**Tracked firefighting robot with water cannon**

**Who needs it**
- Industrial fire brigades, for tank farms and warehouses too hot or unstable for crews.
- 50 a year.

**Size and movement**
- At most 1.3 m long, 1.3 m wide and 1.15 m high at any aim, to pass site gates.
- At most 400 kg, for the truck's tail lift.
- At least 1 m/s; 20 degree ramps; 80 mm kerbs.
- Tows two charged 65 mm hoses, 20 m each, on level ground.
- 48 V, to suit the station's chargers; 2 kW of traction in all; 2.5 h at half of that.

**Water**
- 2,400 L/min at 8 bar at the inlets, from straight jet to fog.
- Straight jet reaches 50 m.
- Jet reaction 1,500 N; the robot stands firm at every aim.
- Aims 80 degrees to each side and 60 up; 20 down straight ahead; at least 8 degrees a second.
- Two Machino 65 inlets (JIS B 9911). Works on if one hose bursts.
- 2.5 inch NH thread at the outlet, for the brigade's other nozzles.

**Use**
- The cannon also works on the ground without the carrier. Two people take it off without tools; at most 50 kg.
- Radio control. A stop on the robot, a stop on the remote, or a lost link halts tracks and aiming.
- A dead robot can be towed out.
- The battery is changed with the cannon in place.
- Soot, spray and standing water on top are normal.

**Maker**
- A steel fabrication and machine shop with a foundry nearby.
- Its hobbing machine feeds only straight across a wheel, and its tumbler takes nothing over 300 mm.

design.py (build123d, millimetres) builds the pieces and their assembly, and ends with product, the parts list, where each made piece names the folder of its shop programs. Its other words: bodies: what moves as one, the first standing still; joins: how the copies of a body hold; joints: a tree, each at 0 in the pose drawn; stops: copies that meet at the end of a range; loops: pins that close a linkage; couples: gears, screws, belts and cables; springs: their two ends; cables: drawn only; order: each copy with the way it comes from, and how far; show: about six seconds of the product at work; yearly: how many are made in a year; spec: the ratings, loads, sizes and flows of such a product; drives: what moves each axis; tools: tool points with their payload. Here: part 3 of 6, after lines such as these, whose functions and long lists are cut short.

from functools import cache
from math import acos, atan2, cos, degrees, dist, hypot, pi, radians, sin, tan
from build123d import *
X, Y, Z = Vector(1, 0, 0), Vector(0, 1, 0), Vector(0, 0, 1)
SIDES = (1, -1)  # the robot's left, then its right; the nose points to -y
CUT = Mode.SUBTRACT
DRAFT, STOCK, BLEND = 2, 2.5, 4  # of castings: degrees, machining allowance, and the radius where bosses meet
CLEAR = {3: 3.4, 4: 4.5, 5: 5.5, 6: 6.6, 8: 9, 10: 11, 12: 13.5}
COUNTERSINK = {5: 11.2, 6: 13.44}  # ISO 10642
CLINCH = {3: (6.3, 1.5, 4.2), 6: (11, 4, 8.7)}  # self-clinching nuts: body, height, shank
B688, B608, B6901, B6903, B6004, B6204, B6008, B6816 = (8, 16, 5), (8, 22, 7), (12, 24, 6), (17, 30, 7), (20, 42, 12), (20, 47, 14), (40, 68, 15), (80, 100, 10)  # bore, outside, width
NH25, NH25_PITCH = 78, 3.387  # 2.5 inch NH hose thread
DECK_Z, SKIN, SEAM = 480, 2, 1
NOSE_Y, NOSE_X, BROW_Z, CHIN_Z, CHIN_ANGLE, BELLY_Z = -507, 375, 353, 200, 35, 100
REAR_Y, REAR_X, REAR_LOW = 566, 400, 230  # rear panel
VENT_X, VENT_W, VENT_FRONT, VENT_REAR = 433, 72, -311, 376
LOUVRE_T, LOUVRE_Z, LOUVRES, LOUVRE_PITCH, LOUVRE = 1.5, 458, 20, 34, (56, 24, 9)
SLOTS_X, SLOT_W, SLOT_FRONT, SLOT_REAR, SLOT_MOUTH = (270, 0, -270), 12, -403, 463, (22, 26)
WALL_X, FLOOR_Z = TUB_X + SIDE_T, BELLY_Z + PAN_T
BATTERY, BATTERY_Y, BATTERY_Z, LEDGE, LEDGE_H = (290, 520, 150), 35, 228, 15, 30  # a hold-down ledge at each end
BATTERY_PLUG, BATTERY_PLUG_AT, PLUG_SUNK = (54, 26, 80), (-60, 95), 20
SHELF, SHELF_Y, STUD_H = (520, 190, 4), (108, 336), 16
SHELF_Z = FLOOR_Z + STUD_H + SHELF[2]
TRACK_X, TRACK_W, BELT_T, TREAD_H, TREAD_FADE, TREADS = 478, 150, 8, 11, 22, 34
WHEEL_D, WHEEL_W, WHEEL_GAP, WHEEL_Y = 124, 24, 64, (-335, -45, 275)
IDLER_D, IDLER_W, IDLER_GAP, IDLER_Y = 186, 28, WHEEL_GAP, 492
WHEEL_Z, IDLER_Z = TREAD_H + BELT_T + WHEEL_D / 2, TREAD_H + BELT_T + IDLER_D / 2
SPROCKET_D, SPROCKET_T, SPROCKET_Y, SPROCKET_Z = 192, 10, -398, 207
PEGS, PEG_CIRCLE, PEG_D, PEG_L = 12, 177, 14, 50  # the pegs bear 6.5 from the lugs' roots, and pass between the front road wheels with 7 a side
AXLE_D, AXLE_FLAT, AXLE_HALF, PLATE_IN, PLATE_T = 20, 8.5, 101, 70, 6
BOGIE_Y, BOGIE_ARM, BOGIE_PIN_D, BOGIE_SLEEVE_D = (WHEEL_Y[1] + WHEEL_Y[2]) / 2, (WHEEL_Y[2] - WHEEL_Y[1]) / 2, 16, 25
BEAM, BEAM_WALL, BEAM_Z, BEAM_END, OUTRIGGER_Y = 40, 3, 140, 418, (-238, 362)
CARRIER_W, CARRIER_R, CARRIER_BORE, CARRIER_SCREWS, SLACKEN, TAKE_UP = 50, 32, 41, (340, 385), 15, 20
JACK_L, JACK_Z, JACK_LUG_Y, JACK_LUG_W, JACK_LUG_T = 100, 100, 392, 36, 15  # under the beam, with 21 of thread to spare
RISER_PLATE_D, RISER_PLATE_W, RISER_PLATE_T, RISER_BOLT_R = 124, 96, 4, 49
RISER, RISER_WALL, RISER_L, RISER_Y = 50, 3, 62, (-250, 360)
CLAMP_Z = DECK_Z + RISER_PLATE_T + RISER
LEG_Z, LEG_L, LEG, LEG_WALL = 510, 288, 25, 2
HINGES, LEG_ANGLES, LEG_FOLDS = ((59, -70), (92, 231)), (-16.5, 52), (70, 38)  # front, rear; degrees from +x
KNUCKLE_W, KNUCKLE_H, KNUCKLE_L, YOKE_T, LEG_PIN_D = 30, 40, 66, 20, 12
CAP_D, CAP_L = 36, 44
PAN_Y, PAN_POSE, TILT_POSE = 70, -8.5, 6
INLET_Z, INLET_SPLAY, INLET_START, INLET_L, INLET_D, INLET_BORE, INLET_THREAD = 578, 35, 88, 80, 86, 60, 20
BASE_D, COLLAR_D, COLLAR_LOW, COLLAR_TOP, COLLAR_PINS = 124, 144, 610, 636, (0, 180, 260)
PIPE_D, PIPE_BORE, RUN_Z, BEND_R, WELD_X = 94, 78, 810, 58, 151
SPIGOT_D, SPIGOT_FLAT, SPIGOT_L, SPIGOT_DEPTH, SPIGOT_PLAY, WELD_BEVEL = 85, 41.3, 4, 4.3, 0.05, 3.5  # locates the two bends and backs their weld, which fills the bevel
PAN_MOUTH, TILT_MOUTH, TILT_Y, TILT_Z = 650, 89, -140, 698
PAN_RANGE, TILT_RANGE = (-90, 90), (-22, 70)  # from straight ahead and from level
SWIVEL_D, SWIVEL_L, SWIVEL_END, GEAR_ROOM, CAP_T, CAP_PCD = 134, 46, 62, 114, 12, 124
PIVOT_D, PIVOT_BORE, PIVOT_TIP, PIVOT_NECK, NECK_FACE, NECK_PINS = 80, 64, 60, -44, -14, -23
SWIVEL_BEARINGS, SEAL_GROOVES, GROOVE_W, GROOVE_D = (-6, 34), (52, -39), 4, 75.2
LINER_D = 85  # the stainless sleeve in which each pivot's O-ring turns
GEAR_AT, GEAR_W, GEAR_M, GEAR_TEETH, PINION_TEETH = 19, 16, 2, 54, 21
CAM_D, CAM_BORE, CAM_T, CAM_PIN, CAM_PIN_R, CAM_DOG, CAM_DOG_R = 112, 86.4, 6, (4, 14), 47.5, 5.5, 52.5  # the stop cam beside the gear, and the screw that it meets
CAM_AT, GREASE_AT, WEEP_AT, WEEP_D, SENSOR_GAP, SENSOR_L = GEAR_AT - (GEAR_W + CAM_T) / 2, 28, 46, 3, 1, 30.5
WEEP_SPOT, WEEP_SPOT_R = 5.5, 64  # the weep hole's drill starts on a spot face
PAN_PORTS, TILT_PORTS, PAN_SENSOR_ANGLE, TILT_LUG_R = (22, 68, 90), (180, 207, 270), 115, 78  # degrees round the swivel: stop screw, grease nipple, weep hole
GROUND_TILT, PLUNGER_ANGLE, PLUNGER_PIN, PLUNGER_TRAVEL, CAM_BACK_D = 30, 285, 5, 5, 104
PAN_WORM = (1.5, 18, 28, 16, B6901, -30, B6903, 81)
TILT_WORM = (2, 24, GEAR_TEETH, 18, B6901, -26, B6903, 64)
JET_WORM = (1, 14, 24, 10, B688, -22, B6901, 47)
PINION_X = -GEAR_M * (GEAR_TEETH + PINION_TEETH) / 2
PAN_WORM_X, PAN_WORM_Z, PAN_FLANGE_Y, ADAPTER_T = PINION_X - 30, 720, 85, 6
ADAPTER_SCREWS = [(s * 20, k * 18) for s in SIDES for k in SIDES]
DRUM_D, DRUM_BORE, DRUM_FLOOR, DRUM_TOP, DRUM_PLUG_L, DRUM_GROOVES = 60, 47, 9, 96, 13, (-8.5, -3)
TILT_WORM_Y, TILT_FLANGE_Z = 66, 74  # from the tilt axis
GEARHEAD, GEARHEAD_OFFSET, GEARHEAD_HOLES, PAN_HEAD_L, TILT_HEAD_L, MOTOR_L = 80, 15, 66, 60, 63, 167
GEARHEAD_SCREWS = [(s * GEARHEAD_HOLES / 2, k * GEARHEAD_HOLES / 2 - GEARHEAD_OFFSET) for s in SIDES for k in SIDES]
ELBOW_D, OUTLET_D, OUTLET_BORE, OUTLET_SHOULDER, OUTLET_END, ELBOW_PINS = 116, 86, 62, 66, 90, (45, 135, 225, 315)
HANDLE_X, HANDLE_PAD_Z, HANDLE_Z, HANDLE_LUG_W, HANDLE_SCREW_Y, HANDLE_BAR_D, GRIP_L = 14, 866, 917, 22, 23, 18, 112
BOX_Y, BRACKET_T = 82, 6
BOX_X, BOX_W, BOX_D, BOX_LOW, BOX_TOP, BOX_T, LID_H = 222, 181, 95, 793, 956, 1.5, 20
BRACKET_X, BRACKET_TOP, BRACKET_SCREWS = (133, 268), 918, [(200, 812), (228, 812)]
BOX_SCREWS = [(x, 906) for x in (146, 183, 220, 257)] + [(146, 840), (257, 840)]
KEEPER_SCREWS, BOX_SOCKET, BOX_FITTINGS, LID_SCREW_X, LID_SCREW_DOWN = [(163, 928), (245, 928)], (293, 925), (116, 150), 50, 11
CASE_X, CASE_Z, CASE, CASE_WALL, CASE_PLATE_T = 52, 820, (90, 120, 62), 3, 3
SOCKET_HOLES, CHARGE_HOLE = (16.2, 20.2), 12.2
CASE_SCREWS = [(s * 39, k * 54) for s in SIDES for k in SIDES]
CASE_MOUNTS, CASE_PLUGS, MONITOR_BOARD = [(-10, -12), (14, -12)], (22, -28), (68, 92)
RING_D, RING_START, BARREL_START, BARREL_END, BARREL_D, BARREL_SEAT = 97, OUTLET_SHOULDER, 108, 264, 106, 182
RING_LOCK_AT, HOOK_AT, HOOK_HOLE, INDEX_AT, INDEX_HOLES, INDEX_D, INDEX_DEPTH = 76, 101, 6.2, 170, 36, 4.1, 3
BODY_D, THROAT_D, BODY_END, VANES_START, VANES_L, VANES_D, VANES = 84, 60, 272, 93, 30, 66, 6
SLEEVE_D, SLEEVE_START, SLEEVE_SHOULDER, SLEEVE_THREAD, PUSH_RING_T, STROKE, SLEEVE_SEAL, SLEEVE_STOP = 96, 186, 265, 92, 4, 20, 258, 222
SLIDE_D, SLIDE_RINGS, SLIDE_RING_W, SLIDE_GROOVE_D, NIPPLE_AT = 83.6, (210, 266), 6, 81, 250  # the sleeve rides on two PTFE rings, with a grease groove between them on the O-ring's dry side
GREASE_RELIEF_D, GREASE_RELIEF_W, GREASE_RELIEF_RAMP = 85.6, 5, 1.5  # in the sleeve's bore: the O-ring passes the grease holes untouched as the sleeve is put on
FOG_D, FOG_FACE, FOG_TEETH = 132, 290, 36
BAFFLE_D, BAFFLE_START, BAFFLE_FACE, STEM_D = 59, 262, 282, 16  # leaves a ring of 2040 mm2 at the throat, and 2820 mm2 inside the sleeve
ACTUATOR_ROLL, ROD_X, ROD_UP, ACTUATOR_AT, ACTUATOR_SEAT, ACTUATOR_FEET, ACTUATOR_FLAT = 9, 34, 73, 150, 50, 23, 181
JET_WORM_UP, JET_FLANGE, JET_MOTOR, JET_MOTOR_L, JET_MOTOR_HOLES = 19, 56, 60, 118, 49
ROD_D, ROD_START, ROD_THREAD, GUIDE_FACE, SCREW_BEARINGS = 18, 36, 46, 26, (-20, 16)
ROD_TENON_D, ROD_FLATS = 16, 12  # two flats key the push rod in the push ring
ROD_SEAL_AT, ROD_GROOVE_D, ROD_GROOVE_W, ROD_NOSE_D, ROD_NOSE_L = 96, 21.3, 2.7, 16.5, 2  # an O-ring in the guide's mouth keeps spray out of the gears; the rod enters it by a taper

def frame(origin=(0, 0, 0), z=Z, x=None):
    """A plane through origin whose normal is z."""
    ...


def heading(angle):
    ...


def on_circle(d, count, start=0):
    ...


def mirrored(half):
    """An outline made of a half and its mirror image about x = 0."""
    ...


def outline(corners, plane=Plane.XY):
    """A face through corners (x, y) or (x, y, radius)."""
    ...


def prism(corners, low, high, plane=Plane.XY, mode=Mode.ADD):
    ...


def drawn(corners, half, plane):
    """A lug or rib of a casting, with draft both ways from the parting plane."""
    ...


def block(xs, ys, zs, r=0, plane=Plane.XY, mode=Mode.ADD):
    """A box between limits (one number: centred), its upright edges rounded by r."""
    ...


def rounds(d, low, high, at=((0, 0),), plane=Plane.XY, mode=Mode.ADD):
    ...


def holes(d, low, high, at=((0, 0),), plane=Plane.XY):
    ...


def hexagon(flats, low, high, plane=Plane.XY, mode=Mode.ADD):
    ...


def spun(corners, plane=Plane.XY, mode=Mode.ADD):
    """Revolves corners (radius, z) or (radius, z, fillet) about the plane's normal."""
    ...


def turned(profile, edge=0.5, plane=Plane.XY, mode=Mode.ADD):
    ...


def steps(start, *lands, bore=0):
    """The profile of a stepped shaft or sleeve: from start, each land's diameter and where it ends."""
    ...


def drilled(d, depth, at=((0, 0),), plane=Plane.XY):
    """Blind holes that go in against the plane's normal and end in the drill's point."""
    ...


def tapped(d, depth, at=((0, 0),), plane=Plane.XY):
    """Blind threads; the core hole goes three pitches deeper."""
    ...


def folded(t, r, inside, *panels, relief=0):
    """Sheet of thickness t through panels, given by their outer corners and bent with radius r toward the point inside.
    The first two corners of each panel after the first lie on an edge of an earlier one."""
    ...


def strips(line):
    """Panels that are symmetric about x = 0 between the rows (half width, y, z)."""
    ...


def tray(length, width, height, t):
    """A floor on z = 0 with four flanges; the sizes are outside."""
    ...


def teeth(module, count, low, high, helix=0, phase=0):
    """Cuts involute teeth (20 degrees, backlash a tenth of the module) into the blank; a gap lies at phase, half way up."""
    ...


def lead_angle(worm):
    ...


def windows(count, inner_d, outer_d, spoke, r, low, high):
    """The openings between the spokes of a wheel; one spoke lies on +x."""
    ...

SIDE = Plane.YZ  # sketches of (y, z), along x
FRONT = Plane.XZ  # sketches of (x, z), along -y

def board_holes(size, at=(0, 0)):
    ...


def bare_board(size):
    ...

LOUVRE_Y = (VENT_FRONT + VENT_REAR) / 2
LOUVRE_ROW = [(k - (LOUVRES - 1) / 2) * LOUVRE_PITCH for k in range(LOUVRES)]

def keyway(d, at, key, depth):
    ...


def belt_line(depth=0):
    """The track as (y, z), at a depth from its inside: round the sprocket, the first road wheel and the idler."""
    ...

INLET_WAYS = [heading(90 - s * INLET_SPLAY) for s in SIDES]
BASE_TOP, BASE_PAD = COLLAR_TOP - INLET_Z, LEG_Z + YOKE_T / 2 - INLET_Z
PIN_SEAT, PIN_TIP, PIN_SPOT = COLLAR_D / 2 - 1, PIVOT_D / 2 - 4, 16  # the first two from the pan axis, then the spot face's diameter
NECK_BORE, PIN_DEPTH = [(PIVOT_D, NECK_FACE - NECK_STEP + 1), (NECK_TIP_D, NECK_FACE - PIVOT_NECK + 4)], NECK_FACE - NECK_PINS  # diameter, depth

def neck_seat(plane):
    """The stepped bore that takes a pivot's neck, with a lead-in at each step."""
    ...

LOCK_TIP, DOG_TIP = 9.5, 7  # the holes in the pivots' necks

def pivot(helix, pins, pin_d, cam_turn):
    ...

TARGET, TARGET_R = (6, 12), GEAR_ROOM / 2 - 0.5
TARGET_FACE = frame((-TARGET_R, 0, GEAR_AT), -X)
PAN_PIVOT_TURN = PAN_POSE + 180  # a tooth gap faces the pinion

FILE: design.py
CAM_TURNS = (PAN_PORTS[0] + sum(PAN_RANGE) / 2 - PAN_PIVOT_TURN, TILT_PORTS[0] + sum(TILT_RANGE) / 2)  # of each cam on its pivot


def make_pan_pivot():
    return pivot(0, [a - PAN_PIVOT_TURN for a in COLLAR_PINS], LOCK_TIP, CAM_TURNS[0])


def make_tilt_pivot():
    """A steel pin, on the side that the worm never reaches, faces the sensor when the nozzle is level."""
    geared = pivot(lead_angle(TILT_WORM), ELBOW_PINS, DOG_TIP, CAM_TURNS[1])
    with BuildPart() as tube:
        add(geared)
        drilled(*TARGET, plane=TARGET_FACE)
    return tube.part


CAP_HOLES = on_circle(CAP_PCD, 4, 45) + on_circle(CAP_PCD, 2, 90)  # none where worm or pinion lie


def make_swivel_cap():
    floor, top = SWIVEL_BEARINGS[0], SWIVEL_BEARINGS[0] + B6816[2]
    with BuildPart() as cap:
        turned([(81, -CAP_T), (SWIVEL_D + 2, -CAP_T), (SWIVEL_D + 2, 0), (GEAR_ROOM - 0.05, 0), (GEAR_ROOM - 0.05, top), (B6816[1], top), (B6816[1], floor), (94, floor), (94, floor - 1), (81, floor - 1)])
        holes(CLEAR[5], -CAP_T, 0, CAP_HOLES)
        holes(9, -CAP_T, -6, CAP_HOLES)
    return cap.part


# The outer rings slide into H7 seats. What seeps past the O-ring leaves by a weep hole before it reaches a bearing.
SWIVEL_BORE = [(GEAR_ROOM, SWIVEL_BEARINGS[1] - 2), (B6816[1], SWIVEL_BEARINGS[1] + B6816[2]), (94, WEEP_AT + 2), (LINER_D, SWIVEL_END)]  # diameter, depth
SWIVEL_LEAD_INS = [(GEAR_ROOM, 0), (SWIVEL_BORE[1][0], SWIVEL_BORE[0][1]), (LINER_D, SWIVEL_BORE[2][1])]


def make_seal_sleeve():
    """The O-ring's track. Retaining compound seals it into the anodised bore; it is warmed and pulled when worn."""
    start, d = SWIVEL_BORE[2][1], LINER_D - 0.08
    with BuildPart() as sleeve:
        turned([(PIVOT_D + 1.6, start), (d, start), (d, SWIVEL_END), (PIVOT_D, SWIVEL_END), (PIVOT_D, start + 2)], 0.3)
    return sleeve.part


def swivel_housing(plane, stock):
    spun([(0, -stock), (SWIVEL_D / 2, -stock), (SWIVEL_D / 2, SWIVEL_L, 10), (PIPE_D / 2 + 2, SWIVEL_END + 2, 2), (0, SWIVEL_END + 2)], plane)


def swivel_core(plane, reach):
    spun([(0, -reach), (GEAR_ROOM / 2 - 3, -reach), (GEAR_ROOM / 2 - 3, 29, BLEND), (47, 29), (47, 41, BLEND), (37.5, 41), (37.5, SWIVEL_END), (0, SWIVEL_END)], plane)


def radial(angle, z, r, plane=Plane.XY):
    """A plane that looks outward from the axis of another."""
    return Plane(plane.location * frame(heading(angle) * r + Z * z, heading(angle), heading(angle + 90)).location)


def weep_seat(plane, ports):
    return radial(ports[-1], WEEP_AT, WEEP_SPOT_R, plane)


def swivel_seats(plane, ports):
    turned(steps(0, *SWIVEL_BORE), 0, plane, CUT)
    for d, mouth in SWIVEL_LEAD_INS:
        turned([(0, mouth), (d + 1.6, mouth), (d, mouth + 0.8), (0, mouth + 0.8)], 0, plane, CUT)
    tapped(5, 12, CAP_HOLES, Plane(plane.origin, plane.x_dir, -plane.z_dir))
    for angle, d, z in zip(ports, (8, 6, WEEP_D), (CAM_AT, GREASE_AT, WEEP_AT)):
        holes(d, PIVOT_D / 2 + 2, TILT_LUG_R, plane=radial(angle, z, 0, plane))
    holes(WEEP_SPOT, 0, SWIVEL_D / 2 - WEEP_SPOT_R + 1, plane=weep_seat(plane, ports))

def worm_bores(worm):
    """Diameter and floor of each step of a worm's bore, from the motor's end."""
    module, d, _, _, far, far_at, near, near_at = worm
    return [(near[1], near_at), (max(d + 2 * module + 0.6, far[1] + 1), far_at + 1), (far[1], far_at - far[2]), (far[0] + 5, far_at - far[2] - 10)]


def worm_room(worm, plane, mouth):
    for d, floor in worm_bores(worm):
        holes(d, floor, mouth, plane=plane)


def worm_end(worm):
    """Where the housing ends beyond the far bearing."""
    return worm[5] - worm[4][2] - 4


def pipe(d, start, bend_start, bend_end, end, seam):
    """A round pipe: a straight, a bend and a straight."""
    way = Vector(bend_start) - Vector(start)
    path = Wire([Edge.make_line(start, bend_start), Edge.make_tangent_arc(bend_start, way, bend_end), Edge.make_line(bend_end, end)])
    sweep(Face(Wire.make_circle(d / 2, frame(start, way, seam))), path)


RUN, HANDLE_PAD = RUN_Z - PAN_MOUTH, HANDLE_PAD_Z - PAN_MOUTH
CASE_BOSS = [(CASE_X + x, CASE_Z + z - PAN_MOUTH) for x, z in CASE_MOUNTS]
PAN_WORM_AXIS = frame((PAN_WORM_X, 0, PAN_WORM_Z - PAN_MOUTH), Y, X)
PAN_SENSOR_SEAT = radial(PAN_SENSOR_ANGLE, CAM_AT, SWIVEL_D / 2)
DRUM_SCREW = frame((PINION_X, 0, DRUM_TOP + DRUM_GROOVES[0]), heading(-100))


def lower_pipe(d, reach):
    pipe(d, Z * (SWIVEL_END - 1), Z * (RUN - BEND_R), (BEND_R, 0, RUN), (WELD_X + SPIGOT_L + reach, 0, RUN), X)


def spigot_outline(play=0):
    """Round, with a flat on top that clocks the upper bend."""
    with BuildSketch(mode=Mode.PRIVATE) as shape:
        Circle(SPIGOT_D / 2 + play)
        with Locations((0, SPIGOT_FLAT + play)):
            Rectangle(SPIGOT_D, 5, align=(Align.CENTER, Align.MIN), mode=CUT)
        fillet(shape.vertices().filter_by(lambda v: v.Y > 1), 12)
    return shape.face()


def lower_bend_body(stock=0):
    with BuildPart() as body:
        lower_pipe(PIPE_D, stock)
        swivel_housing(Plane.XY, stock)
        fillet(body.edges(Select.NEW), BLEND)
        rounds(DRUM_D, -stock, DRUM_TOP, [(PINION_X, 0)])
        spun([(0, worm_end(PAN_WORM)), (18, worm_end(PAN_WORM), 3), (19.5, 0), (19, PAN_FLANGE_Y - 16, 6), (24, PAN_FLANGE_Y - 8), (0, PAN_FLANGE_Y - 8)], PAN_WORM_AXIS)
        fillet(body.edges(Select.NEW), BLEND)
        block(60, GEARHEAD - 2, (PAN_FLANGE_Y - 9, PAN_FLANGE_Y + stock), 4, PAN_WORM_AXIS)
        fillet(body.edges(Select.NEW), BLEND)
        drawn([(HANDLE_X + x, *rest) for x, *rest in mirrored([(21, RUN - 10), (21, HANDLE_PAD + STOCK, 4)])], 30, FRONT)
        fillet(body.edges(Select.NEW), BLEND)
        drawn([(-42, RUN - 50), (-36, RUN), (-12, RUN + 36, 30), (10, RUN + 40), (10, RUN - 10)], 4, FRONT)  # rib along the back of the bend
        fillet(body.edges(Select.NEW), BLEND / 2)
        with BuildSketch(FRONT.offset(-20)):  # carries the control case
            SlotCenterPoint((Vector(CASE_BOSS[0]) + Vector(CASE_BOSS[1])) / 2, CASE_BOSS[1], 20)
        extrude(amount=BOX_Y - CASE_PLATE_T + stock - 20, dir=Y, taper=DRAFT)
        fillet(body.edges(Select.NEW), BLEND)
    return body.part


def lower_bend_waterway(reach=0):
    with BuildPart() as room:
        lower_pipe(PIPE_BORE, reach)
        swivel_core(Plane.XY, reach)
    return room.part


def make_lower_bend():
    """Pan housing with its gear case, and the first bend of the waterway."""
    body, waterway = lower_bend_body(), lower_bend_waterway()
    with BuildPart() as bend:
        add(body)
        add(waterway, mode=CUT)
        swivel_seats(Plane.XY, PAN_PORTS)
        holes(8, -12, 1, plane=PAN_SENSOR_SEAT)
        seam = frame((WELD_X, 0, RUN), X)
        extrude(seam * Face(Wire.make_circle(PIPE_D / 2 + 2), [spigot_outline().outer_wire()]), SPIGOT_L + 1, dir=X, mode=CUT)
        spun([(PIPE_D / 2 - WELD_BEVEL, 0), (PIPE_D / 2 + 1, 0), (PIPE_D / 2 + 1, -WELD_BEVEL - 1)], seam, CUT)
        turned([(0, DRUM_FLOOR), (DRUM_BORE, DRUM_FLOOR), (DRUM_BORE, DRUM_TOP - 0.8), (DRUM_BORE + 1.6, DRUM_TOP), (0, DRUM_TOP)], 0, frame(X * PINION_X), CUT)
        holes(12, 0, DRUM_FLOOR, [(PINION_X, 0)])
        worm_room(PAN_WORM, PAN_WORM_AXIS, PAN_FLANGE_Y)
        holes(5, PAN_FLANGE_Y - 11, PAN_FLANGE_Y, ADAPTER_SCREWS, PAN_WORM_AXIS)
        holes(5, DRUM_BORE / 2 - 1, DRUM_D / 2 + 1, plane=DRUM_SCREW)
        block(100, 100, (HANDLE_PAD, HANDLE_PAD + 2 * STOCK), mode=CUT)
        tapped(6, 10, [(HANDLE_X, s * HANDLE_SCREW_Y) for s in SIDES], Plane.XY.offset(HANDLE_PAD))
        for x, z in CASE_BOSS:
            tapped(6, 12, plane=frame((x, BOX_Y - CASE_PLATE_T, z), Y))
    return bend.part


RUN_FROM_TILT = Vector(0, -TILT_Y, RUN_Z - TILT_Z)
TILT_SWIVEL = frame(X * TILT_MOUTH, X, Y)
TILT_WORM_AXIS = frame((TILT_MOUTH + GEAR_AT, TILT_WORM_Y, 0))
SENSOR_SEAT = frame((TILT_MOUTH + GEAR_AT, -TILT_LUG_R, 0), -Y)
PLUNGER_SEAT = radial(PLUNGER_ANGLE, CAM_AT, SWIVEL_D / 2, TILT_SWIVEL)


def upper_pipe(d, reach):
    pipe(d, X * (WELD_X - 1), X * (WELD_X + 1), X * (WELD_X + 1) + RUN_FROM_TILT, X * (WELD_X - reach) + RUN_FROM_TILT, RUN_FROM_TILT)


def upper_bend_body(stock=0):
    with BuildPart() as body:
        upper_pipe(PIPE_D, stock)
        swivel_housing(frame(X * TILT_MOUTH, X, -Z), stock)
        fillet(body.edges(Select.NEW), BLEND)
        spun([(0, worm_end(TILT_WORM)), (18.5, worm_end(TILT_WORM), 3), (18.5, TILT_FLANGE_Z - 4), (0, TILT_FLANGE_Z - 4)], frame(TILT_WORM_AXIS.origin, Z, -Y))
        block(GEARHEAD, (-GEARHEAD / 2 - GEARHEAD_OFFSET, GEARHEAD / 2 - GEARHEAD_OFFSET), (TILT_FLANGE_Z - 9, TILT_FLANGE_Z + stock), 5, TILT_WORM_AXIS)
        block((-18.5, 17), 34, (-20, 0), 6, SENSOR_SEAT)
        (x0, z), (x1, _) = BRACKET_SCREWS
        block((x0 - 10, x1 + 10), (z - TILT_Z - 13, z - TILT_Z + 13), (TILT_Y + BRACKET_T - BOX_Y - stock, TILT_Y + 25), 6, FRONT)
    return body.part


def upper_bend_waterway(reach=0):
    with BuildPart() as room:
        upper_pipe(PIPE_BORE, reach)
        swivel_core(frame(X * TILT_MOUTH, X, RUN_FROM_TILT), reach)
    return room.part


def make_upper_bend():
    """The half turn of the waterway, and the tilt housing with its worm case."""
    body, waterway = upper_bend_body(), upper_bend_waterway()
    with BuildPart() as bend:
        add(body)
        add(waterway, mode=CUT)
        holes(SWIVEL_D + 4, -30, 0, plane=TILT_SWIVEL)  # room for the cap
        swivel_seats(TILT_SWIVEL, TILT_PORTS)
        holes(10, -12, 1, plane=PLUNGER_SEAT)
        extrude(frame(X * WELD_X + RUN_FROM_TILT, X) * spigot_outline(SPIGOT_PLAY), SPIGOT_DEPTH, dir=X, mode=CUT)
        worm_room(TILT_WORM, TILT_WORM_AXIS, TILT_FLANGE_Z)
        tapped(5, 9, GEARHEAD_SCREWS, TILT_WORM_AXIS.offset(TILT_FLANGE_Z))
        holes(8, -24, 0, plane=SENSOR_SEAT)
        for x, z in BRACKET_SCREWS:
            tapped(6, 12, plane=frame((x, BOX_Y - BRACKET_T - TILT_Y, z - TILT_Z), Y))
    return bend.part


ELBOW_FACE = TILT_MOUTH + NECK_FACE
GAUGE_SEAT = frame((0, -50, OUTLET_D / 2))
OUTLET_SPIGOT = [(NH25 - 4, OUTLET_END), (NH25, OUTLET_END - 2), (NH25, OUTLET_SHOULDER + 6), (73, OUTLET_SHOULDER + 6), (73, OUTLET_SHOULDER)]


def elbow_body(stock=0):
    with BuildPart() as body:
        spun([(0, -48), (ELBOW_D / 2, -48, 52), (ELBOW_D / 2, ELBOW_FACE + stock), (0, ELBOW_FACE + stock)], SIDE)
        rounds(OUTLET_D, 0, OUTLET_END + stock, plane=FRONT)
        fillet(body.edges(Select.NEW), BLEND)
    return body.part


def elbow_waterway(reach=0):
    with BuildPart() as room:
        spun([(0, -40), (ELBOW_D / 2 - 8, -40, 44), (ELBOW_D / 2 - 8, 34, 8), (36, 44), (36, ELBOW_FACE + reach), (0, ELBOW_FACE + reach)], SIDE)
        rounds(OUTLET_BORE, 0, OUTLET_END + reach, plane=FRONT)
    return room.part


def elbow_pin_seat(angle):
    way = SIDE.from_local_coords(heading(angle))
    return frame(X * (ELBOW_FACE - PIN_DEPTH) + way * ELBOW_D / 2, way)


def make_outlet_elbow():
    body, waterway = elbow_body(), elbow_waterway()
    with BuildPart() as elbow:
        add(body)
        add(waterway, mode=CUT)
        neck_seat(SIDE.offset(ELBOW_FACE))
        turned([(OUTLET_D + 4, OUTLET_END), *OUTLET_SPIGOT, (OUTLET_D + 4, OUTLET_SHOULDER)], 0, FRONT, CUT)
        for angle in ELBOW_PINS:
            holes(10, -20, 0, plane=elbow_pin_seat(angle))
        holes(8, -14, 1, plane=GAUGE_SEAT)
    return elbow.part


def make_gauge():
    with BuildPart() as gauge:
        turned(steps(-8, (8, 13), (25, 32), (28, 36)))
        hexagon(11, 5, 13)
        holes(23, 35, 36)
    return gauge.part


def make_dog_screw(d, length, dog):
    """ISO 4028."""
    with BuildPart() as screw:
        turned(steps(-length, (dog, d / 2 - length), (d, 0)))
        hexagon(d / 2, -d / 2, 0, mode=CUT)
    return screw.part


def worm_blank(worm):
    """Both ends of the thread are bevelled at 45 degrees to below its root, so that it runs out without a feather edge."""
    module, d, _, half, far, far_at, near, near_at = worm
    neck, tip, end = d - 2.5 * module - 0.5, d + 2 * module, worm_end(worm)
    shoulder = [(far[0] + 3.5, far_at + 2)] if neck > far[0] + 3.5 else []
    blank = steps(end - 12, (far[0] - 0.5, end), (far[0], far_at), *shoulder, (neck, -half), (tip, half), (neck, near_at - 3), (near[0] + 3.5, near_at), (near[0], near_at + near[2]))
    bevels = {(tip, s * half): (tip, s * (half - (tip - neck) / 2)) for s in SIDES}
    return [bevels.get(corner, corner) for corner in blank]


def worm_shaft(worm):
    """One start, right hand; a slot for the motor's tang at one end, a hexagon for a hand crank at the other. A tooth stands on +x at z = 0."""
    module, d, _, half, far, _, near, near_at = worm
    lead, root, tip, end = pi * module, d / 2 - 1.25 * module, d / 2 + module + 0.2, worm_end(worm)
    gap = [(r, s * (lead / 4 + (r - d / 2) * tan(radians(20)))) for r, s in ((root, -1), (tip, -1), (tip, 1), (root, 1))]
    groove = Solid.sweep(outline(gap, FRONT), Edge.make_helix(lead, lead, d / 2), is_frenet=True)
    turns = int(half / lead) + 2
    with BuildPart() as shaft:
        turned(worm_blank(worm), 0.3, frame(x=heading(100)))
        for k in range(-turns, turns):
            add(groove.moved(Pos(0, 0, (k + 0.5) * lead)), mode=CUT)
        with BuildSketch(Plane.XY.offset(end - 12)):
            Circle(far[0])
            RegularPolygon((far[0] - 2) / 2, 6, major_radius=False, mode=CUT)
        extrude(amount=10, mode=CUT)
        block(near[0], 4, (near_at + near[2] - 6, near_at + near[2]), mode=CUT)
    return shaft.part


def make_pan_worm():
    return worm_shaft(PAN_WORM)


def make_tilt_worm():
    return worm_shaft(TILT_WORM)


def make_jet_worm():
    return worm_shaft(JET_WORM)


WHEEL_AT = PAN_WORM_Z - PAN_MOUTH
PINION_KEY, WHEEL_BORE, PAN_WHEEL_W, JET_WHEEL_W = (5, 5, 20), 14, 14, 10
PINION_KEY_DEPTH, PINION_KEY_TOP = 3, WHEEL_BORE / 2 + 2.3  # DIN 6885
PINION_FACE = (GEAR_AT - GEAR_W / 2 + 1, GEAR_AT + GEAR_W / 2)  # the cam passes under its teeth
PINION_BLANK = steps(1, (9.96, DRUM_FLOOR + 1.1), (18, PINION_FACE[0]), (GEAR_M * (PINION_TEETH + 2), PINION_FACE[1]), (20, WHEEL_AT - 12), (WHEEL_BORE - 0.02, WHEEL_AT + 11), (9.96, DRUM_TOP - 4))
PAN_WHEEL_BLANK = steps(-12, (26, -PAN_WHEEL_W / 2), (PAN_WORM[0] * (PAN_WORM[2] + 2), PAN_WHEEL_W / 2), (26, 11.9), bore=WHEEL_BORE)
JET_WHEEL_BLANK = steps(SCREW_BEARINGS[0] + B608[2], (12, -12), (16, -JET_WHEEL_W / 2), (JET_WORM[0] * (JET_WORM[2] + 2), JET_WHEEL_W / 2), (12, SCREW_BEARINGS[1]), bore=8)


def make_pan_pinion():
    with BuildPart() as pinion:
        turned(PINION_BLANK, 0.3)
        teeth(GEAR_M, PINION_TEETH, *PINION_FACE)
        keyway(WHEEL_BORE, WHEEL_AT, PINION_KEY, PINION_KEY_DEPTH)
    return pinion.part


def make_pan_wheel():
    with BuildPart() as wheel:
        turned(PAN_WHEEL_BLANK, 0.3)
        teeth(PAN_WORM[0], PAN_WORM[2], -PAN_WHEEL_W / 2, PAN_WHEEL_W / 2, lead_angle(PAN_WORM))
        block((0, PINION_KEY_TOP), PINION_KEY[0], 24, mode=CUT)
    return wheel.part


def make_drum_plug():
    """One groove takes the set screw, the other an O-ring."""
    d = DRUM_BORE - 0.04
    with BuildPart() as plug:
        turned(steps(-DRUM_PLUG_L, (d, DRUM_GROOVES[0] - 2.5), (DRUM_BORE - 4, DRUM_GROOVES[0] + 2.5), (d, DRUM_GROOVES[1] - 1.3), (43.8, DRUM_GROOVES[1] + 1.3), (d, 0), (53, 5)), 0.3)
        holes(12, -DRUM_PLUG_L, -2)
    return plug.part


def make_motor_adapter():
    with BuildPart() as adapter:
        block(GEARHEAD, (-GEARHEAD / 2 - GEARHEAD_OFFSET, GEARHEAD / 2 - GEARHEAD_OFFSET), (0, ADAPTER_T), 4)
        holes(B6903[1] + 0.4, 0, ADAPTER_T)
        holes(5, 0, ADAPTER_T, GEARHEAD_SCREWS)
        with Locations(*[frame((y, x, 0), -Z) for x, y in ADAPTER_SCREWS]):
            CounterSinkHole(CLEAR[5] / 2, COUNTERSINK[5] / 2, ADAPTER_T, 90)
    return adapter.part


def ribbed(size, low, high, centre):
    """A motor's extruded case: cooling ribs on four sides, and corners left free for the screws."""
    with BuildSketch(frame((*centre, low)), mode=Mode.PRIVATE) as case:
        Circle(size / 2 + 1.5)
        Rectangle(size, size, mode=Mode.INTERSECT)
        with PolarLocations(size / 2, 4):
            with GridLocations(0, size / 14, 1, 8):
                Rectangle(size / 4, size / 32, mode=CUT)
        Circle(size / 2 - 3.5)
    extrude(case.sketch, high - low, dir=Z)


def gland(plane, d=20):
    hexagon(d, 0, 5, plane)
    spun([(0, 5), (d / 2, 5), (d / 2, d, d / 4), (0, d)], plane)


def screw_head(plane):
    spun([(0, -1), (3, -1), (3, 1.5, 1), (0, 1.5)], plane)


def box_lid(plane, width, length):
    """The seam round the lid of a motor's terminal box, and its four screws."""
    with BuildSketch(plane.offset(-6), mode=Mode.PRIVATE) as seam:
        Rectangle(width + 2, length + 2)
        Rectangle(width - 1, length - 1, mode=CUT)
    extrude(seam.sketch, 0.6, dir=plane.z_dir, mode=CUT)
    for x, y in mirrored([(width / 2 - 8, k * (length / 2 - 7)) for k in SIDES]):
        screw_head(frame(plane.from_local_coords((x, y)), plane.z_dir))


MOTOR_GLANDS, JET_GLAND = [frame((55, -GEARHEAD_OFFSET, -PAN_HEAD_L - 2)), frame((-55, -GEARHEAD_OFFSET - 23, -122), -Y)], frame((41, 0, -100), -Z)


def make_gear_motor(head, box_side, ribs):
    """80 mm frame, behind the face z = 0; the shaft is off the middle of the gearhead."""
    middle = frame((0, -GEARHEAD_OFFSET, 0))
    with BuildPart() as motor:
        block(GEARHEAD, GEARHEAD, (-head, 0), 5, middle)
        ribbed(GEARHEAD, -ribs, -head, (0, -GEARHEAD_OFFSET))
        spun([(0, -MOTOR_L), (40, -MOTOR_L, 3), (40, -ribs), (0, -ribs)], middle)
        block((box_side * 34, box_side * 68), 46, (-156, -head - 2), 4, middle)
        box_lid(frame((box_side * 68, -GEARHEAD_OFFSET, (-158 - head) / 2), X * box_side), 46, 154 - head)
        gland(MOTOR_GLANDS[SIDES.index(box_side)])
        for angle in (90, 270, 90 + box_side * 90):
            screw_head(radial(angle, -ribs - 5, GEARHEAD / 2, middle))
        turned(steps(0, (B6903[1] - 0.04, 3), bore=25), 0.3)
        holes(12.1, -20, 0)
        holes(CLEAR[5], -head, 0, GEARHEAD_SCREWS)
    return motor.part


def make_motor_shaft(d):
    with BuildPart() as shaft:
        rounds(d, -20, 8.5)
        for s in SIDES:
            block(d, (s * 1.97, s * d), (2.5, 8.5), mode=CUT)
    return shaft.part


def make_sensor(seat_r, target_r):
    face = target_r + SENSOR_GAP - seat_r
    with BuildPart() as sensor:
        rounds(8, face, face + SENSOR_L)
        hexagon(13, 0, 4)
    return sensor.part


# ======== Monitor: nozzle; z runs along the jet from the tilt axis

RING_LOCK = radial(270, RING_LOCK_AT, RING_D / 2)


def make_nozzle_body():
    seat = VANES_START + VANES_L
    grooves = sorted([(SLEEVE_SEAL, GROOVE_W, 79.2)] + [(z, SLIDE_RING_W + 0.2, SLIDE_GROOVE_D) for z in (*SLIDE_RINGS, NIPPLE_AT)])
    slide = [corner for z, w, d in grooves for corner in ((SLIDE_D, z - w / 2), (d, z - w / 2), (d, z + w / 2), (SLIDE_D, z + w / 2))]
    with BuildPart() as body:
        turned([(NH25, RING_START), (RING_D, RING_START), (RING_D, 80), (RING_D - 3, 80), (RING_D - 3, 84), (RING_D, 84), (RING_D, BARREL_START), (BODY_D - 0.05, BARREL_START),
                (BODY_D - 0.05, BARREL_SEAT), (SLIDE_D, BARREL_SEAT + 2), *slide, (SLIDE_D, BODY_END),
                (THROAT_D + 20, BODY_END), (THROAT_D, BODY_END - 10), (THROAT_D, 170), (OUTLET_BORE, 140), (OUTLET_BORE, seat), (VANES_D, seat), (VANES_D, VANES_START),
                (80, VANES_START), (80, 86), (NH25, 86)])
        holes(6, -12, 1, plane=RING_LOCK)
        for angle in (90, 270):
            drilled(HOOK_HOLE, 5, plane=radial(angle, HOOK_AT, RING_D / 2))
        for k in range(INDEX_HOLES):
            drilled(INDEX_D, INDEX_DEPTH, plane=radial(k * 360 / INDEX_HOLES, INDEX_AT, BODY_D / 2))
    return body.part


def make_straightener():
    with BuildPart() as vanes:
        turned(steps(0, (VANES_D - 0.05, VANES_L)))
        windows(VANES, 20, OUTLET_BORE - 2, 2.5, 3.5, 0, VANES_L)
        holes(10, 0, VANES_L)
    return vanes.part


def make_baffle_stem():
    seat = VANES_START + VANES_L
    with BuildPart() as stem:
        turned(steps(seat - 22, (10, seat - 3), (7.6, seat), (STEM_D, BAFFLE_START), (11.96, BAFFLE_FACE - 1)))
        tapped(6, 16, plane=Plane.XY.offset(BAFFLE_FACE - 1))
    return stem.part


def make_baffle():
    with BuildPart() as baffle:
        turned([(12, BAFFLE_START), (24, BAFFLE_START), (BAFFLE_D, BAFFLE_START + BAFFLE_D / 2 - 12), (BAFFLE_D, BAFFLE_FACE), (12, BAFFLE_FACE)])
        drilled(10, 4, on_circle(36, 8, 22.5), Plane.XY.offset(BAFFLE_FACE))
    return baffle.part


BARREL_SCREWS = [frame(heading(a) * BARREL_D / 2 + Z * INDEX_AT, heading(a)) for a in (-10, 190)]
STOP_SCREWS = [radial(a, SLEEVE_STOP, BARREL_D / 2) for a in (0, 180, 270)]
SPANNER_HOLE, GREASE_HOLE = 2.5, 4
NIPPLES = [frame(heading(a) * BARREL_D / 2 + Z * NIPPLE_AT, heading(a)) for a in (95, 275)]


def make_nozzle_barrel():
    with BuildPart() as barrel:
        turned([(BODY_D, BARREL_START), (RING_D, BARREL_START), (BARREL_D, BARREL_START + 10), (BARREL_D, BARREL_END), (SLEEVE_D + 1, BARREL_END), (SLEEVE_D + 1, BARREL_SEAT), (BODY_D, BARREL_SEAT)])
        block(BARREL_D, (ACTUATOR_SEAT, BARREL_D), (BARREL_START, ACTUATOR_FLAT), mode=CUT)
        for s in SIDES:
            holes(5, BODY_D / 2 - 1, ACTUATOR_SEAT, plane=frame(Z * (ACTUATOR_AT + s * ACTUATOR_FEET), Y))
        for plane in BARREL_SCREWS:
            holes(6, -12, 0, plane=plane)
        for plane in STOP_SCREWS:
            holes(10, -6, 0, plane=plane)
        for plane in NIPPLES:
            holes(6, -6, 0, plane=plane)
    return barrel.part


def make_slide_ring():
    with BuildPart() as ring:
        turned(steps(0, (BODY_D, SLIDE_RING_W), bore=SLIDE_GROOVE_D), 0)
        block((-BODY_D, 0), 3, (0, SLIDE_RING_W), mode=CUT)
    return ring.part


def make_stop_screw():
    """Its head is tightened on the barrel with a pin spanner; its tip runs in the sleeve's groove."""
    with BuildPart() as screw:
        turned(steps(-8, (6, -4.6), (10, -1.5), (8.5, 0), (26, 3.5)), 0.3)
        drilled(SPANNER_HOLE, 2, mirrored([(8, 0)]), Plane.XY.offset(3.5))
    return screw.part


FOG_BACK = SLEEVE_SHOULDER + PUSH_RING_T


def make_pattern_sleeve():
    """Its grease holes stay behind the O-ring over the whole stroke, and stand under the nipples at straight jet."""
    bore, grease_at = BODY_D + 0.1, NIPPLE_AT - STROKE
    relief = [(bore, GREASE_RELIEF_W / 2 + GREASE_RELIEF_RAMP), (GREASE_RELIEF_D, GREASE_RELIEF_W / 2)]
    with BuildPart() as sleeve:
        turned(steps(SLEEVE_START, (SLEEVE_D, SLEEVE_STOP - 3 - STROKE), (SLEEVE_D - 6.4, SLEEVE_STOP + 3), (SLEEVE_D, SLEEVE_SHOULDER), (SLEEVE_THREAD - 2.4, FOG_BACK), (SLEEVE_THREAD, FOG_BACK + 7), bore=bore), 0.4)
        turned([(d, grease_at + s * z) for s in SIDES for d, z in relief[::s]], 0, mode=CUT)
        for plane in NIPPLES:
            holes(GREASE_HOLE, -12, 0, plane=frame(plane.origin - Z * STROKE, plane.z_dir))
    return sleeve.part


def rod_tenon(play=0):
    with BuildSketch(mode=Mode.PRIVATE) as shape:
        Circle((ROD_TENON_D + play) / 2)
        Rectangle(ROD_D, ROD_FLATS + play, mode=Mode.INTERSECT)
    return shape.face()


def make_push_ring():
    flank = radians(28)
    apex = hypot(ROD_X, ROD_UP) + 12 / sin(flank)
    with BuildPart() as ring:
        rounds(112, 0, PUSH_RING_T)
        prism([(40, (40 - apex) * tan(flank)), (apex, 0, 12), (40, (apex - 40) * tan(flank))], 0, PUSH_RING_T, frame(x=(ROD_X, ROD_UP, 0)))
        holes(SLEEVE_THREAD + 0.3, 0, PUSH_RING_T)
        extrude(Pos(ROD_X, ROD_UP) * rod_tenon(0.2), PUSH_RING_T, dir=Z, mode=CUT)
    return ring.part


FOG_BLANK = [(SLEEVE_THREAD, FOG_BACK), (FOG_D - 6, FOG_BACK), (FOG_D, FOG_BACK + 4), (FOG_D, FOG_FACE - 2), (FOG_D - 4, FOG_FACE), (108, FOG_FACE), (SLEEVE_THREAD, FOG_BACK + 8)]
FOG_GAP, FOG_GAP_DEPTH, FOG_GAP_R = 5, 7, (46, 56)


def make_fog_ring():
    with BuildPart() as ring:
        turned(FOG_BLANK)
        with BuildSketch(Plane.XY.offset(FOG_FACE)):
            with PolarLocations(sum(FOG_GAP_R) / 2, FOG_TEETH):
                SlotCenterToCenter(FOG_GAP_R[1] - FOG_GAP_R[0], FOG_GAP)
        extrude(amount=-FOG_GAP_DEPTH, mode=CUT)
    return ring.part


JET_WORM_AXIS = frame(Y * JET_WORM_UP, -X, -Y)
JET_MOTOR_SCREWS = [(s * JET_MOTOR_HOLES / 2, k * JET_MOTOR_HOLES / 2) for s in SIDES for k in SIDES]
ACTUATOR_BORE = [(30, GUIDE_FACE - 13), (28.5, SCREW_BEARINGS[0] + B608[2]), (B608[1], SCREW_BEARINGS[0]), (18, SCREW_BEARINGS[0] - 1)]  # diameter, floor; M30 x 1.5 first
ACTUATOR_SOLE = frame((-ROD_X, ACTUATOR_SEAT - ROD_UP, 0), Y, X)


def actuator_body(stock=0):
    with BuildPart() as body:
        spun([(0, -25), (21, -25, 5), (21, GUIDE_FACE + stock), (0, GUIDE_FACE + stock)], frame(x=-Y))
        spun([(0, worm_end(JET_WORM)), (15, worm_end(JET_WORM), 3), (15, JET_FLANGE - 4), (0, JET_FLANGE - 4)], JET_WORM_AXIS)
        fillet(body.edges(Select.NEW), BLEND)
        block(JET_MOTOR, JET_MOTOR, (JET_FLANGE - 9, JET_FLANGE + stock), 4, JET_WORM_AXIS)
        block(24, 2 * ACTUATOR_FEET + 14, (-stock, 7), 4, ACTUATOR_SOLE)
        block((-9, 20), 14, (5, 36), 3, ACTUATOR_SOLE)
    return body.part


def make_actuator_housing():
    body = actuator_body()
    with BuildPart() as housing:
        add(body)
        for d, floor in ACTUATOR_BORE:
            holes(d, floor, GUIDE_FACE)
        worm_room(JET_WORM, JET_WORM_AXIS, JET_FLANGE)
        holes(4, JET_FLANGE - 9, JET_FLANGE, JET_MOTOR_SCREWS, JET_WORM_AXIS)
        holes(CLEAR[5], 0, 7, [(0, s * ACTUATOR_FEET) for s in SIDES], ACTUATOR_SOLE)
    return housing.part


def make_jet_wheel():
    with BuildPart() as wheel:
        turned(JET_WHEEL_BLANK, 0.3)
        teeth(JET_WORM[0], JET_WORM[2], -JET_WHEEL_W / 2, JET_WHEEL_W / 2, lead_angle(JET_WORM))
        holes(3, -9, 9, [(0, -9)], SIDE)
    return wheel.part


def make_lead_screw():
    shoulder = SCREW_BEARINGS[1] + B608[2]
    with BuildPart() as screw:
        turned(steps(SCREW_BEARINGS[0], (8, shoulder), (9.6, ROD_START - 1), (12, 80)), 0.3)
        holes(3, -9, 9, [(0, -9)], SIDE)
    return screw.part


def make_rod_guide():
    shoulder = SCREW_BEARINGS[1] + B608[2]
    with BuildPart() as guide:
        turned([(B608[1], 15), (30, 15), (30, GUIDE_FACE - 3), (27.6, GUIDE_FACE - 3), (27.6, GUIDE_FACE), (37, GUIDE_FACE), (37, GUIDE_FACE + 7), (27, GUIDE_FACE + 7), (27, 100),
                (ROD_D + 0.1, 100), (ROD_D + 0.1, ROD_START - 2), (14, ROD_START - 2), (14, shoulder), (B608[1], shoulder)])
        holes(ROD_GROOVE_D, ROD_SEAL_AT - ROD_GROOVE_W / 2, ROD_SEAL_AT + ROD_GROOVE_W / 2)
    return guide.part


ROD_SHOULDER = SLEEVE_SHOULDER - ACTUATOR_AT
ROD_END = ROD_SHOULDER + PUSH_RING_T - 0.2


def make_push_rod():
    """The lead screw's nut. Its flats take the torque, so the screw in its end only pulls."""
    with BuildPart() as rod:
        turned([(0, ROD_START), (ROD_NOSE_D, ROD_START)] + steps(ROD_START + ROD_NOSE_L, (ROD_D, ROD_SHOULDER), (ROD_TENON_D, ROD_END))[1:], 0.3)
        for s in SIDES:
            block(ROD_D, (s * ROD_FLATS / 2, s * ROD_D), (ROD_SHOULDER, ROD_END), mode=CUT)
        tapped(12, ROD_THREAD, plane=frame(Z * ROD_START, -Z))
        tapped(6, 21, plane=Plane.XY.offset(ROD_END))
    return rod.part


SPLICE_LEAD, SPLICE_DEPTH = 4.5, 36  # both cable ends in the cap


def make_splice_cap():
    """Seals the joint between the jet motor's own lead and the cable from the turret."""
    with BuildPart() as cap:
        spun([(0, 0), (11, 0, 2), (10, 36, 30), (6, 58, 5), (0, 58)])
        holes(8, 0, SPLICE_DEPTH, mirrored([(SPLICE_LEAD, 0)]))
    return cap.part


def make_jet_motor():
    with BuildPart() as motor:
        block(JET_MOTOR, JET_MOTOR, (-8, 0), 5)
        ribbed(JET_MOTOR - 2, -JET_MOTOR_L + 6, -8, (0, 0))
        spun([(0, -JET_MOTOR_L), (29, -JET_MOTOR_L, 2), (29, 6 - JET_MOTOR_L), (0, 6 - JET_MOTOR_L)])
        block((24, 52), 34, (-100, -12), 3)
        box_lid(frame((52, 0, -56), X), 34, 88)
        gland(JET_GLAND, 21)
        screw_head(radial(90, -72, JET_MOTOR / 2 - 1))
        turned(steps(0, (B6901[1] - 0.04, 3), bore=19), 0.3)
        holes(8.1, -20, 0)
        holes(CLEAR[4], -8, 0, JET_MOTOR_SCREWS)
    return motor.part


# ======== Monitor: handle and boxes

def make_handle_lug():
    up = HANDLE_Z - HANDLE_PAD_Z
    with BuildPart() as lug:
        prism(mirrored([(30, 0), (30, 8, 2), (11, 8, 6), (11, up - 20, 12), (17, up - 10, 12), (17, up + 16, 16.5)]), -HANDLE_LUG_W / 2, HANDLE_LUG_W / 2)
        holes(HANDLE_BAR_D, -HANDLE_LUG_W, HANDLE_LUG_W, [(0, up)])
        holes(CLEAR[6], -8, 0, mirrored([(HANDLE_SCREW_Y, 0)]), FRONT)
    return lug.part


def make_handle_bar():
    half = HANDLE_LUG_W / 2
    with BuildPart() as bar:
        turned(steps(-half - 3, (24, -half), (HANDLE_BAR_D + 0.05, half + 3), (17.5, half + GRIP_L)))
    return bar.part


def make_handle_grip():
    with BuildPart() as grip:
        spun([(8.5, 0), (13, 0), (16, GRIP_L / 2, 400), (15, GRIP_L + 3, 5), (0, GRIP_L + 3), (0, GRIP_L - 3), (8.5, GRIP_L - 3)])
    return grip.part


def make_box_bracket():
    with BuildPart() as bracket:
        block(BRACKET_X, (BOX_LOW, BRACKET_TOP), (0, BRACKET_T), 4)
        holes(CLEAR[6], 0, BRACKET_T, BOX_SCREWS)
        with Locations(*[frame((x, z, 0), -Z) for x, z in BRACKET_SCREWS]):
            CounterSinkHole(CLEAR[6] / 2, COUNTERSINK[6] / 2, BRACKET_T, 90)
    return bracket.part


def box_wall():
    """The front and the left side of the battery box, about the box's middle; the other two sides are the same, turned."""
    w, d = BOX_W / 2, BOX_D / 2
    folded(BOX_T, BOX_T, (0, 0, BOX_LOW), [(BOX_T - w, -d, BOX_LOW), (w, -d, BOX_LOW), (w, -d, BOX_TOP), (BOX_T - w, -d, BOX_TOP)], [(w, -d, BOX_LOW), (w, -d, BOX_TOP), (w, d, BOX_TOP), (w, d, BOX_LOW)])
    holes(CLINCH[3][2], 0, d, mirrored([(LID_SCREW_X, BOX_TOP - LID_SCREW_DOWN)]), FRONT)

def make_box_front():
    with BuildPart() as wall:
        box_wall()
        holes(CLEAR[6], 0, BOX_D, [(x - BOX_X, z) for x, z in BOX_SCREWS + KEEPER_SCREWS], FRONT)
        holes(SOCKET_HOLES[0], 0, BOX_D, [(BOX_SOCKET[0] - BOX_X, BOX_SOCKET[1])], FRONT)
        for d, y in zip((CHARGE_HOLE, SOCKET_HOLES[0]), BOX_FITTINGS):
            holes(d, 0, BOX_W, [(y - BOX_Y - BOX_D / 2, BOX_SOCKET[1])], SIDE)
    return wall.part


RELAY, RELAY_X, RELAY_Z, RELAY_SCREWS, RELAY_AERIAL_X, RELAY_AERIAL_Z = (28, 54, 44), 74, 845, [(0, -18), (0, 18)], 10, 921  # the stop receiver, beside the pack


def make_box_back():
    with BuildPart() as wall:
        box_wall()
        holes(CLEAR[4], 0, BOX_D, [(-RELAY_X, RELAY_Z + z) for _, z in RELAY_SCREWS], FRONT)
        holes(12.3, 0, BOX_D, [(-RELAY_AERIAL_X, RELAY_AERIAL_Z)], FRONT)
    return wall.part


def make_stop_receiver():
    with BuildPart() as case:
        block(*RELAY[:2], (0, RELAY[2]), 3)
        holes(4, 0, 8, RELAY_SCREWS)
    return case.part


def make_box_floor():
    with BuildPart() as floor:
        block(BOX_W - 2 * BOX_T, BOX_D - 2 * BOX_T, (0, BOX_T), 2)
    return floor.part


LID_GAP, LID_SEAL_T, LID_LIFT = 0.3, 3, 2  # the seal is squeezed to the lid's lift


def make_lid_seal():
    with BuildPart() as seal:
        block(BOX_W - 1, BOX_D - 1, (0, LID_SEAL_T), 3)
        block(BOX_W - 13, BOX_D - 13, (0, LID_SEAL_T), 3, mode=CUT)
    return seal.part


def make_box_lid():
    with BuildPart() as lid:
        tray(BOX_W + 2 * (BOX_T + LID_GAP), BOX_D + 2 * (BOX_T + LID_GAP), LID_H, BOX_T)
        holes(CLEAR[3], -BOX_D, BOX_D, mirrored([(LID_SCREW_X, LID_SCREW_DOWN + LID_LIFT + BOX_T)]), FRONT)
    return lid.part


PACK, PACK_AT, KEEPER_T, CRADLE_T = (136, 68, 118), (-10, 0), 2.5, 20  # the monitor's battery
PACK_TOP = BOX_LOW + BOX_T + PACK[2]


def make_pack_keeper():
    half = (KEEPER_SCREWS[1][0] - KEEPER_SCREWS[0][0]) / 2
    with BuildPart() as keeper:
        folded(KEEPER_T, KEEPER_T, (0, 20, 20), *strips([(half + 12, 0, 28), (half + 12, 0, 0), (half + 12, 60, 0)]))
        holes(CLINCH[6][2], -KEEPER_T, 0, mirrored([(half, KEEPER_SCREWS[0][1] - PACK_TOP)]), FRONT)
    return keeper.part


def make_pack_cradle():
    with BuildPart() as cradle:
        block(BOX_W - 2 * BOX_T, BOX_D - 2 * BOX_T, (0, CRADLE_T), 3)
        block(*PACK[:2], (0, CRADLE_T), 5, frame((*PACK_AT, 0)), CUT)
    return cradle.part


def make_pack():
    with BuildPart() as pack:
        block(*PACK[:2], (0, PACK[2]), 5)
    return pack.part


CASE_ROOM = mirrored([(33, -57, 4.5), (33, -48, 4), (42, -48, 4.5), (42, 48, 4.5), (33, 48, 4), (33, 57, 4.5)])
PLUG_DEPTH = 34
CASE_GASKET_T, CASE_GAP, CASE_STOP_D = 1.5, 1, 7  # stops hold the foam at two thirds of its thickness


def make_control_case():
    width, height, depth = CASE
    with BuildPart() as case:
        block(width, height, (CASE_GAP - depth, -CASE_GAP), 6)
        prism(CASE_ROOM, -depth, 0, mode=CUT)
        tapped(4, 10, CASE_SCREWS, frame(-Z * CASE_GAP))
        tapped(4, 10, CASE_SCREWS, frame(Z * (CASE_GAP - depth), -Z))
        holes(SOCKET_HOLES[1], -width, 0, [(y, -PLUG_DEPTH) for y in CASE_PLUGS], SIDE)
        holes(SOCKET_HOLES[0], 0, height, [(0, -PLUG_DEPTH)], FRONT)
    return case.part


def make_case_gasket():
    with BuildPart() as gasket:
        block(*CASE[:2], (0, CASE_GASKET_T), 6)
        prism(CASE_ROOM, 0, CASE_GASKET_T, mode=CUT)
        holes(CASE_STOP_D, 0, CASE_GASKET_T, CASE_SCREWS)
    return gasket.part


def make_case_front():
    with BuildPart() as plate:
        block(*CASE[:2], (0, CASE_PLATE_T), 6)
        holes(CLEAR[4], 0, CASE_PLATE_T, CASE_SCREWS)
        holes(CLEAR[6], 0, CASE_PLATE_T, CASE_MOUNTS)
        holes(3, 0, CASE_PLATE_T, board_holes(MONITOR_BOARD))
    return plate.part


def make_case_back():
    with BuildPart() as plate:
        block(*CASE[:2], (0, CASE_PLATE_T), 6)
        holes(CLEAR[4], 0, CASE_PLATE_T, CASE_SCREWS)
        holes(12.3, 0, CASE_PLATE_T)
    return plate.part


def make_monitor_board():
    return bare_board(MONITOR_BOARD)


RADIO_H = 6


def make_radio_module():
    with BuildPart() as module:
        block(10, 2.5, (0, 2.5))
        block(22, 14, (2.5, RADIO_H), 1)
    return module.part


def make_pack_socket():
    """IEC 61076-2-111: only the charger fits it, not the monitor's 16 mm supply plug."""
    with BuildPart() as socket:
        turned(steps(-10, (12, 0), (19, 3), (12, 9)))
    return socket.part


def make_socket_cap():
    with BuildPart() as cap:
        turned(steps(0, (16, 9)))
        holes(12, 0, 7)
    return cap.part


def make_cable_plug(d, bore, length):
    with BuildPart() as plug:
        spun([(0, 9), (bore / 2, 9), (bore / 2, 0), (d / 2, 0, 1), (d / 2, 0.35 * length, 2), (0.38 * d, 0.4 * length), (0.36 * d, 0.7 * length), (0.42 * d, 0.72 * length), (0.42 * d, length, 3), (0, length)])
    return plug.part


# ======== Where the copies stand

def at(origin=(0, 0, 0), z=Z, x=None):
    return frame(origin, z, x).location


def on(plane, points, lift=0, flip=False):
    """Places on a plane (or in a location's XY plane), standing along its normal."""
    base = plane.location if isinstance(plane, Plane) else plane
    return [base * at((x, y, lift), -Z if flip else Z) for x, y in points]


def up(place, *heights, flip=False):
    return [place * at(Z * z, -Z if flip else Z) for z in heights]


def each(places, *locals_):
    return [place * local for place in places for local in locals_]


def walls(x, points, way=1):
    """On both sides, at (y, z), standing outward or inward."""
    return [at((s * x, y, z), X * s * way) for s in SIDES for y, z in points]


def ends(places, distance):
    """At both ends of each axle, standing away from its middle."""
    return each(places, at(Z * distance), at(-Z * distance, -Z))


def plates(y, z, *offsets):
    return [at((s * (TRACK_X + k * (PLATE_IN + PLATE_T / 2)) - PLATE_T / 2, y, z), X) for s in SIDES for k in offsets]


HOME = Location()
NOSE_FACE, REAR_FACE = FRONT.offset(-NOSE_Y), FRONT.offset(-REAR_Y)
SHELVES = [at((0, y, SHELF_Z)) for y in SHELF_Y]
BATTERY_SOCKET = at((BATTERY_PLUG_AT[0], BATTERY_Y + BATTERY[1] / 2, BATTERY_Z + BATTERY_PLUG_AT[1]), Y)
DRIVES = walls(WALL_X, [(SPROCKET_Y, SPROCKET_Z)])
SHAFTS = [drive * Rot(0, 0, s * (belt_line()[1] + 180 / PEGS)) for drive, s in zip(DRIVES, SIDES)]
SPROCKETS = each(SHAFTS, at(Z * (TRACK_X - WALL_X)))
WHEELS = walls(TRACK_X, [(y, WHEEL_Z) for y in WHEEL_Y])
BOGIES, IDLERS = walls(TRACK_X, [(BOGIE_Y, BEAM_Z)]), walls(TRACK_X, [(IDLER_Y, IDLER_Z)])
CARRIER_BOLTS = on(HOME, [(s * TRACK_X, y) for s in SIDES for y in CARRIER_SCREWS], BEAM_Z + BEAM / 2)
JACKS = [at((s * TRACK_X, JACK_LUG_Y, JACK_Z), -Y) for s in SIDES]
CORNERS = [(end, s) for end in (0, 1) for s in SIDES]
LEGS = [at((s * HINGES[end][0], HINGES[end][1], LEG_Z), Z, heading(90 - s * (90 - LEG_ANGLES[end]))) for end, s in CORNERS]
FEET = each(LEGS, at((LEG_L, 0, -LEG_Z)))
CLAMP_REACHES = [foot.position - Vector(s * SLOTS_X[0], RISER_Y[end]) for foot, (end, s) in zip(FEET, CORNERS)]
CLAMPS = [at((s * SLOTS_X[0], RISER_Y[end], CLAMP_Z), Z, reach) for reach, (end, s) in zip(CLAMP_REACHES, CORNERS)]
SPINDLES = [clamp * at(X * reach.length) for clamp, reach in zip(CLAMPS, CLAMP_REACHES)]
RISER_BOLTS = [(s * SLOTS_X[0], RISER_Y[end] + k * RISER_BOLT_R) for end, s in CORNERS for k in SIDES]
CAPS = [at((VENT_X - 15, LOUVRE_Y + LOUVRE_ROW[3] + (LOUVRE[1] + LOUVRE_PITCH) / 2, LOUVRE_Z + LOUVRE_T + LOUVRE[2] + CAP_D / 2), -Y)] + [
    at((x, y, DECK_Z + CAP_D / 2), heading(a)) for x, y, a in ((-352, -97, -10), (215, 452, 170), (-312, 461, -10))]
BASE = at((0, PAN_Y, INLET_Z))
INLETS = [BASE * at(way * INLET_START, way, Z.cross(way)) for way in INLET_WAYS]
LOCKS = [BASE * at(heading(a) * PIN_SEAT + Z * (BASE_TOP - PIN_DEPTH), heading(a)) for a in COLLAR_PINS]
YOKE_FRONT = at((0, HINGES[0][1] - KNUCKLE_W / 2, LEG_Z), -Y)
PAN = at(Y * PAN_Y) * Rot(0, 0, PAN_POSE)
LOWER, UPPER = PAN * at(Z * PAN_MOUTH), PAN * at((0, TILT_Y, TILT_Z))
TILT = UPPER * Rot(-TILT_POSE, 0, 0)
SWIVELS = [LOWER, UPPER * TILT_SWIVEL.location]
PIVOT_PLACES = [LOWER * Rot(0, 0, PAN_PIVOT_TURN - PAN_POSE), TILT * TILT_SWIVEL.location]
CAMS = [place * at(Z * (CAM_AT - CAM_T / 2), Z, heading(turn)) for place, turn in zip(PIVOT_PLACES, CAM_TURNS)]
GROUND_STOP = UPPER * PLUNGER_SEAT.location
PINION = LOWER * at(X * PINION_X, Z, -X)
JET = TILT * FRONT.location * Rot(0, 0, ACTUATOR_ROLL)
ACTUATOR = JET * at((ROD_X, ROD_UP, ACTUATOR_AT))
SPLICE = JET * at((-10, -76, 84), (0, 1, 4))
WORM_SIZES = (PAN_WORM, TILT_WORM, JET_WORM)
WORMS = [LOWER * PAN_WORM_AXIS.location, UPPER * TILT_WORM_AXIS.location * Rot(0, 0, TILT_POSE * GEAR_TEETH - 90), ACTUATOR * JET_WORM_AXIS.location]
MOTORS = [PAN * at((PAN_WORM_X, PAN_FLANGE_Y + ADAPTER_T, PAN_WORM_Z), -Y, -Z), UPPER * TILT_WORM_AXIS.location * at(Z * TILT_FLANGE_Z, -Z, -X), ACTUATOR * at((-JET_FLANGE, JET_WORM_UP, 0), X)]
MOTOR_SHAFTS = [worm * at(Z * (size[7] + size[6][2] + 3), -Z) for worm, size in zip(WORMS, WORM_SIZES)]
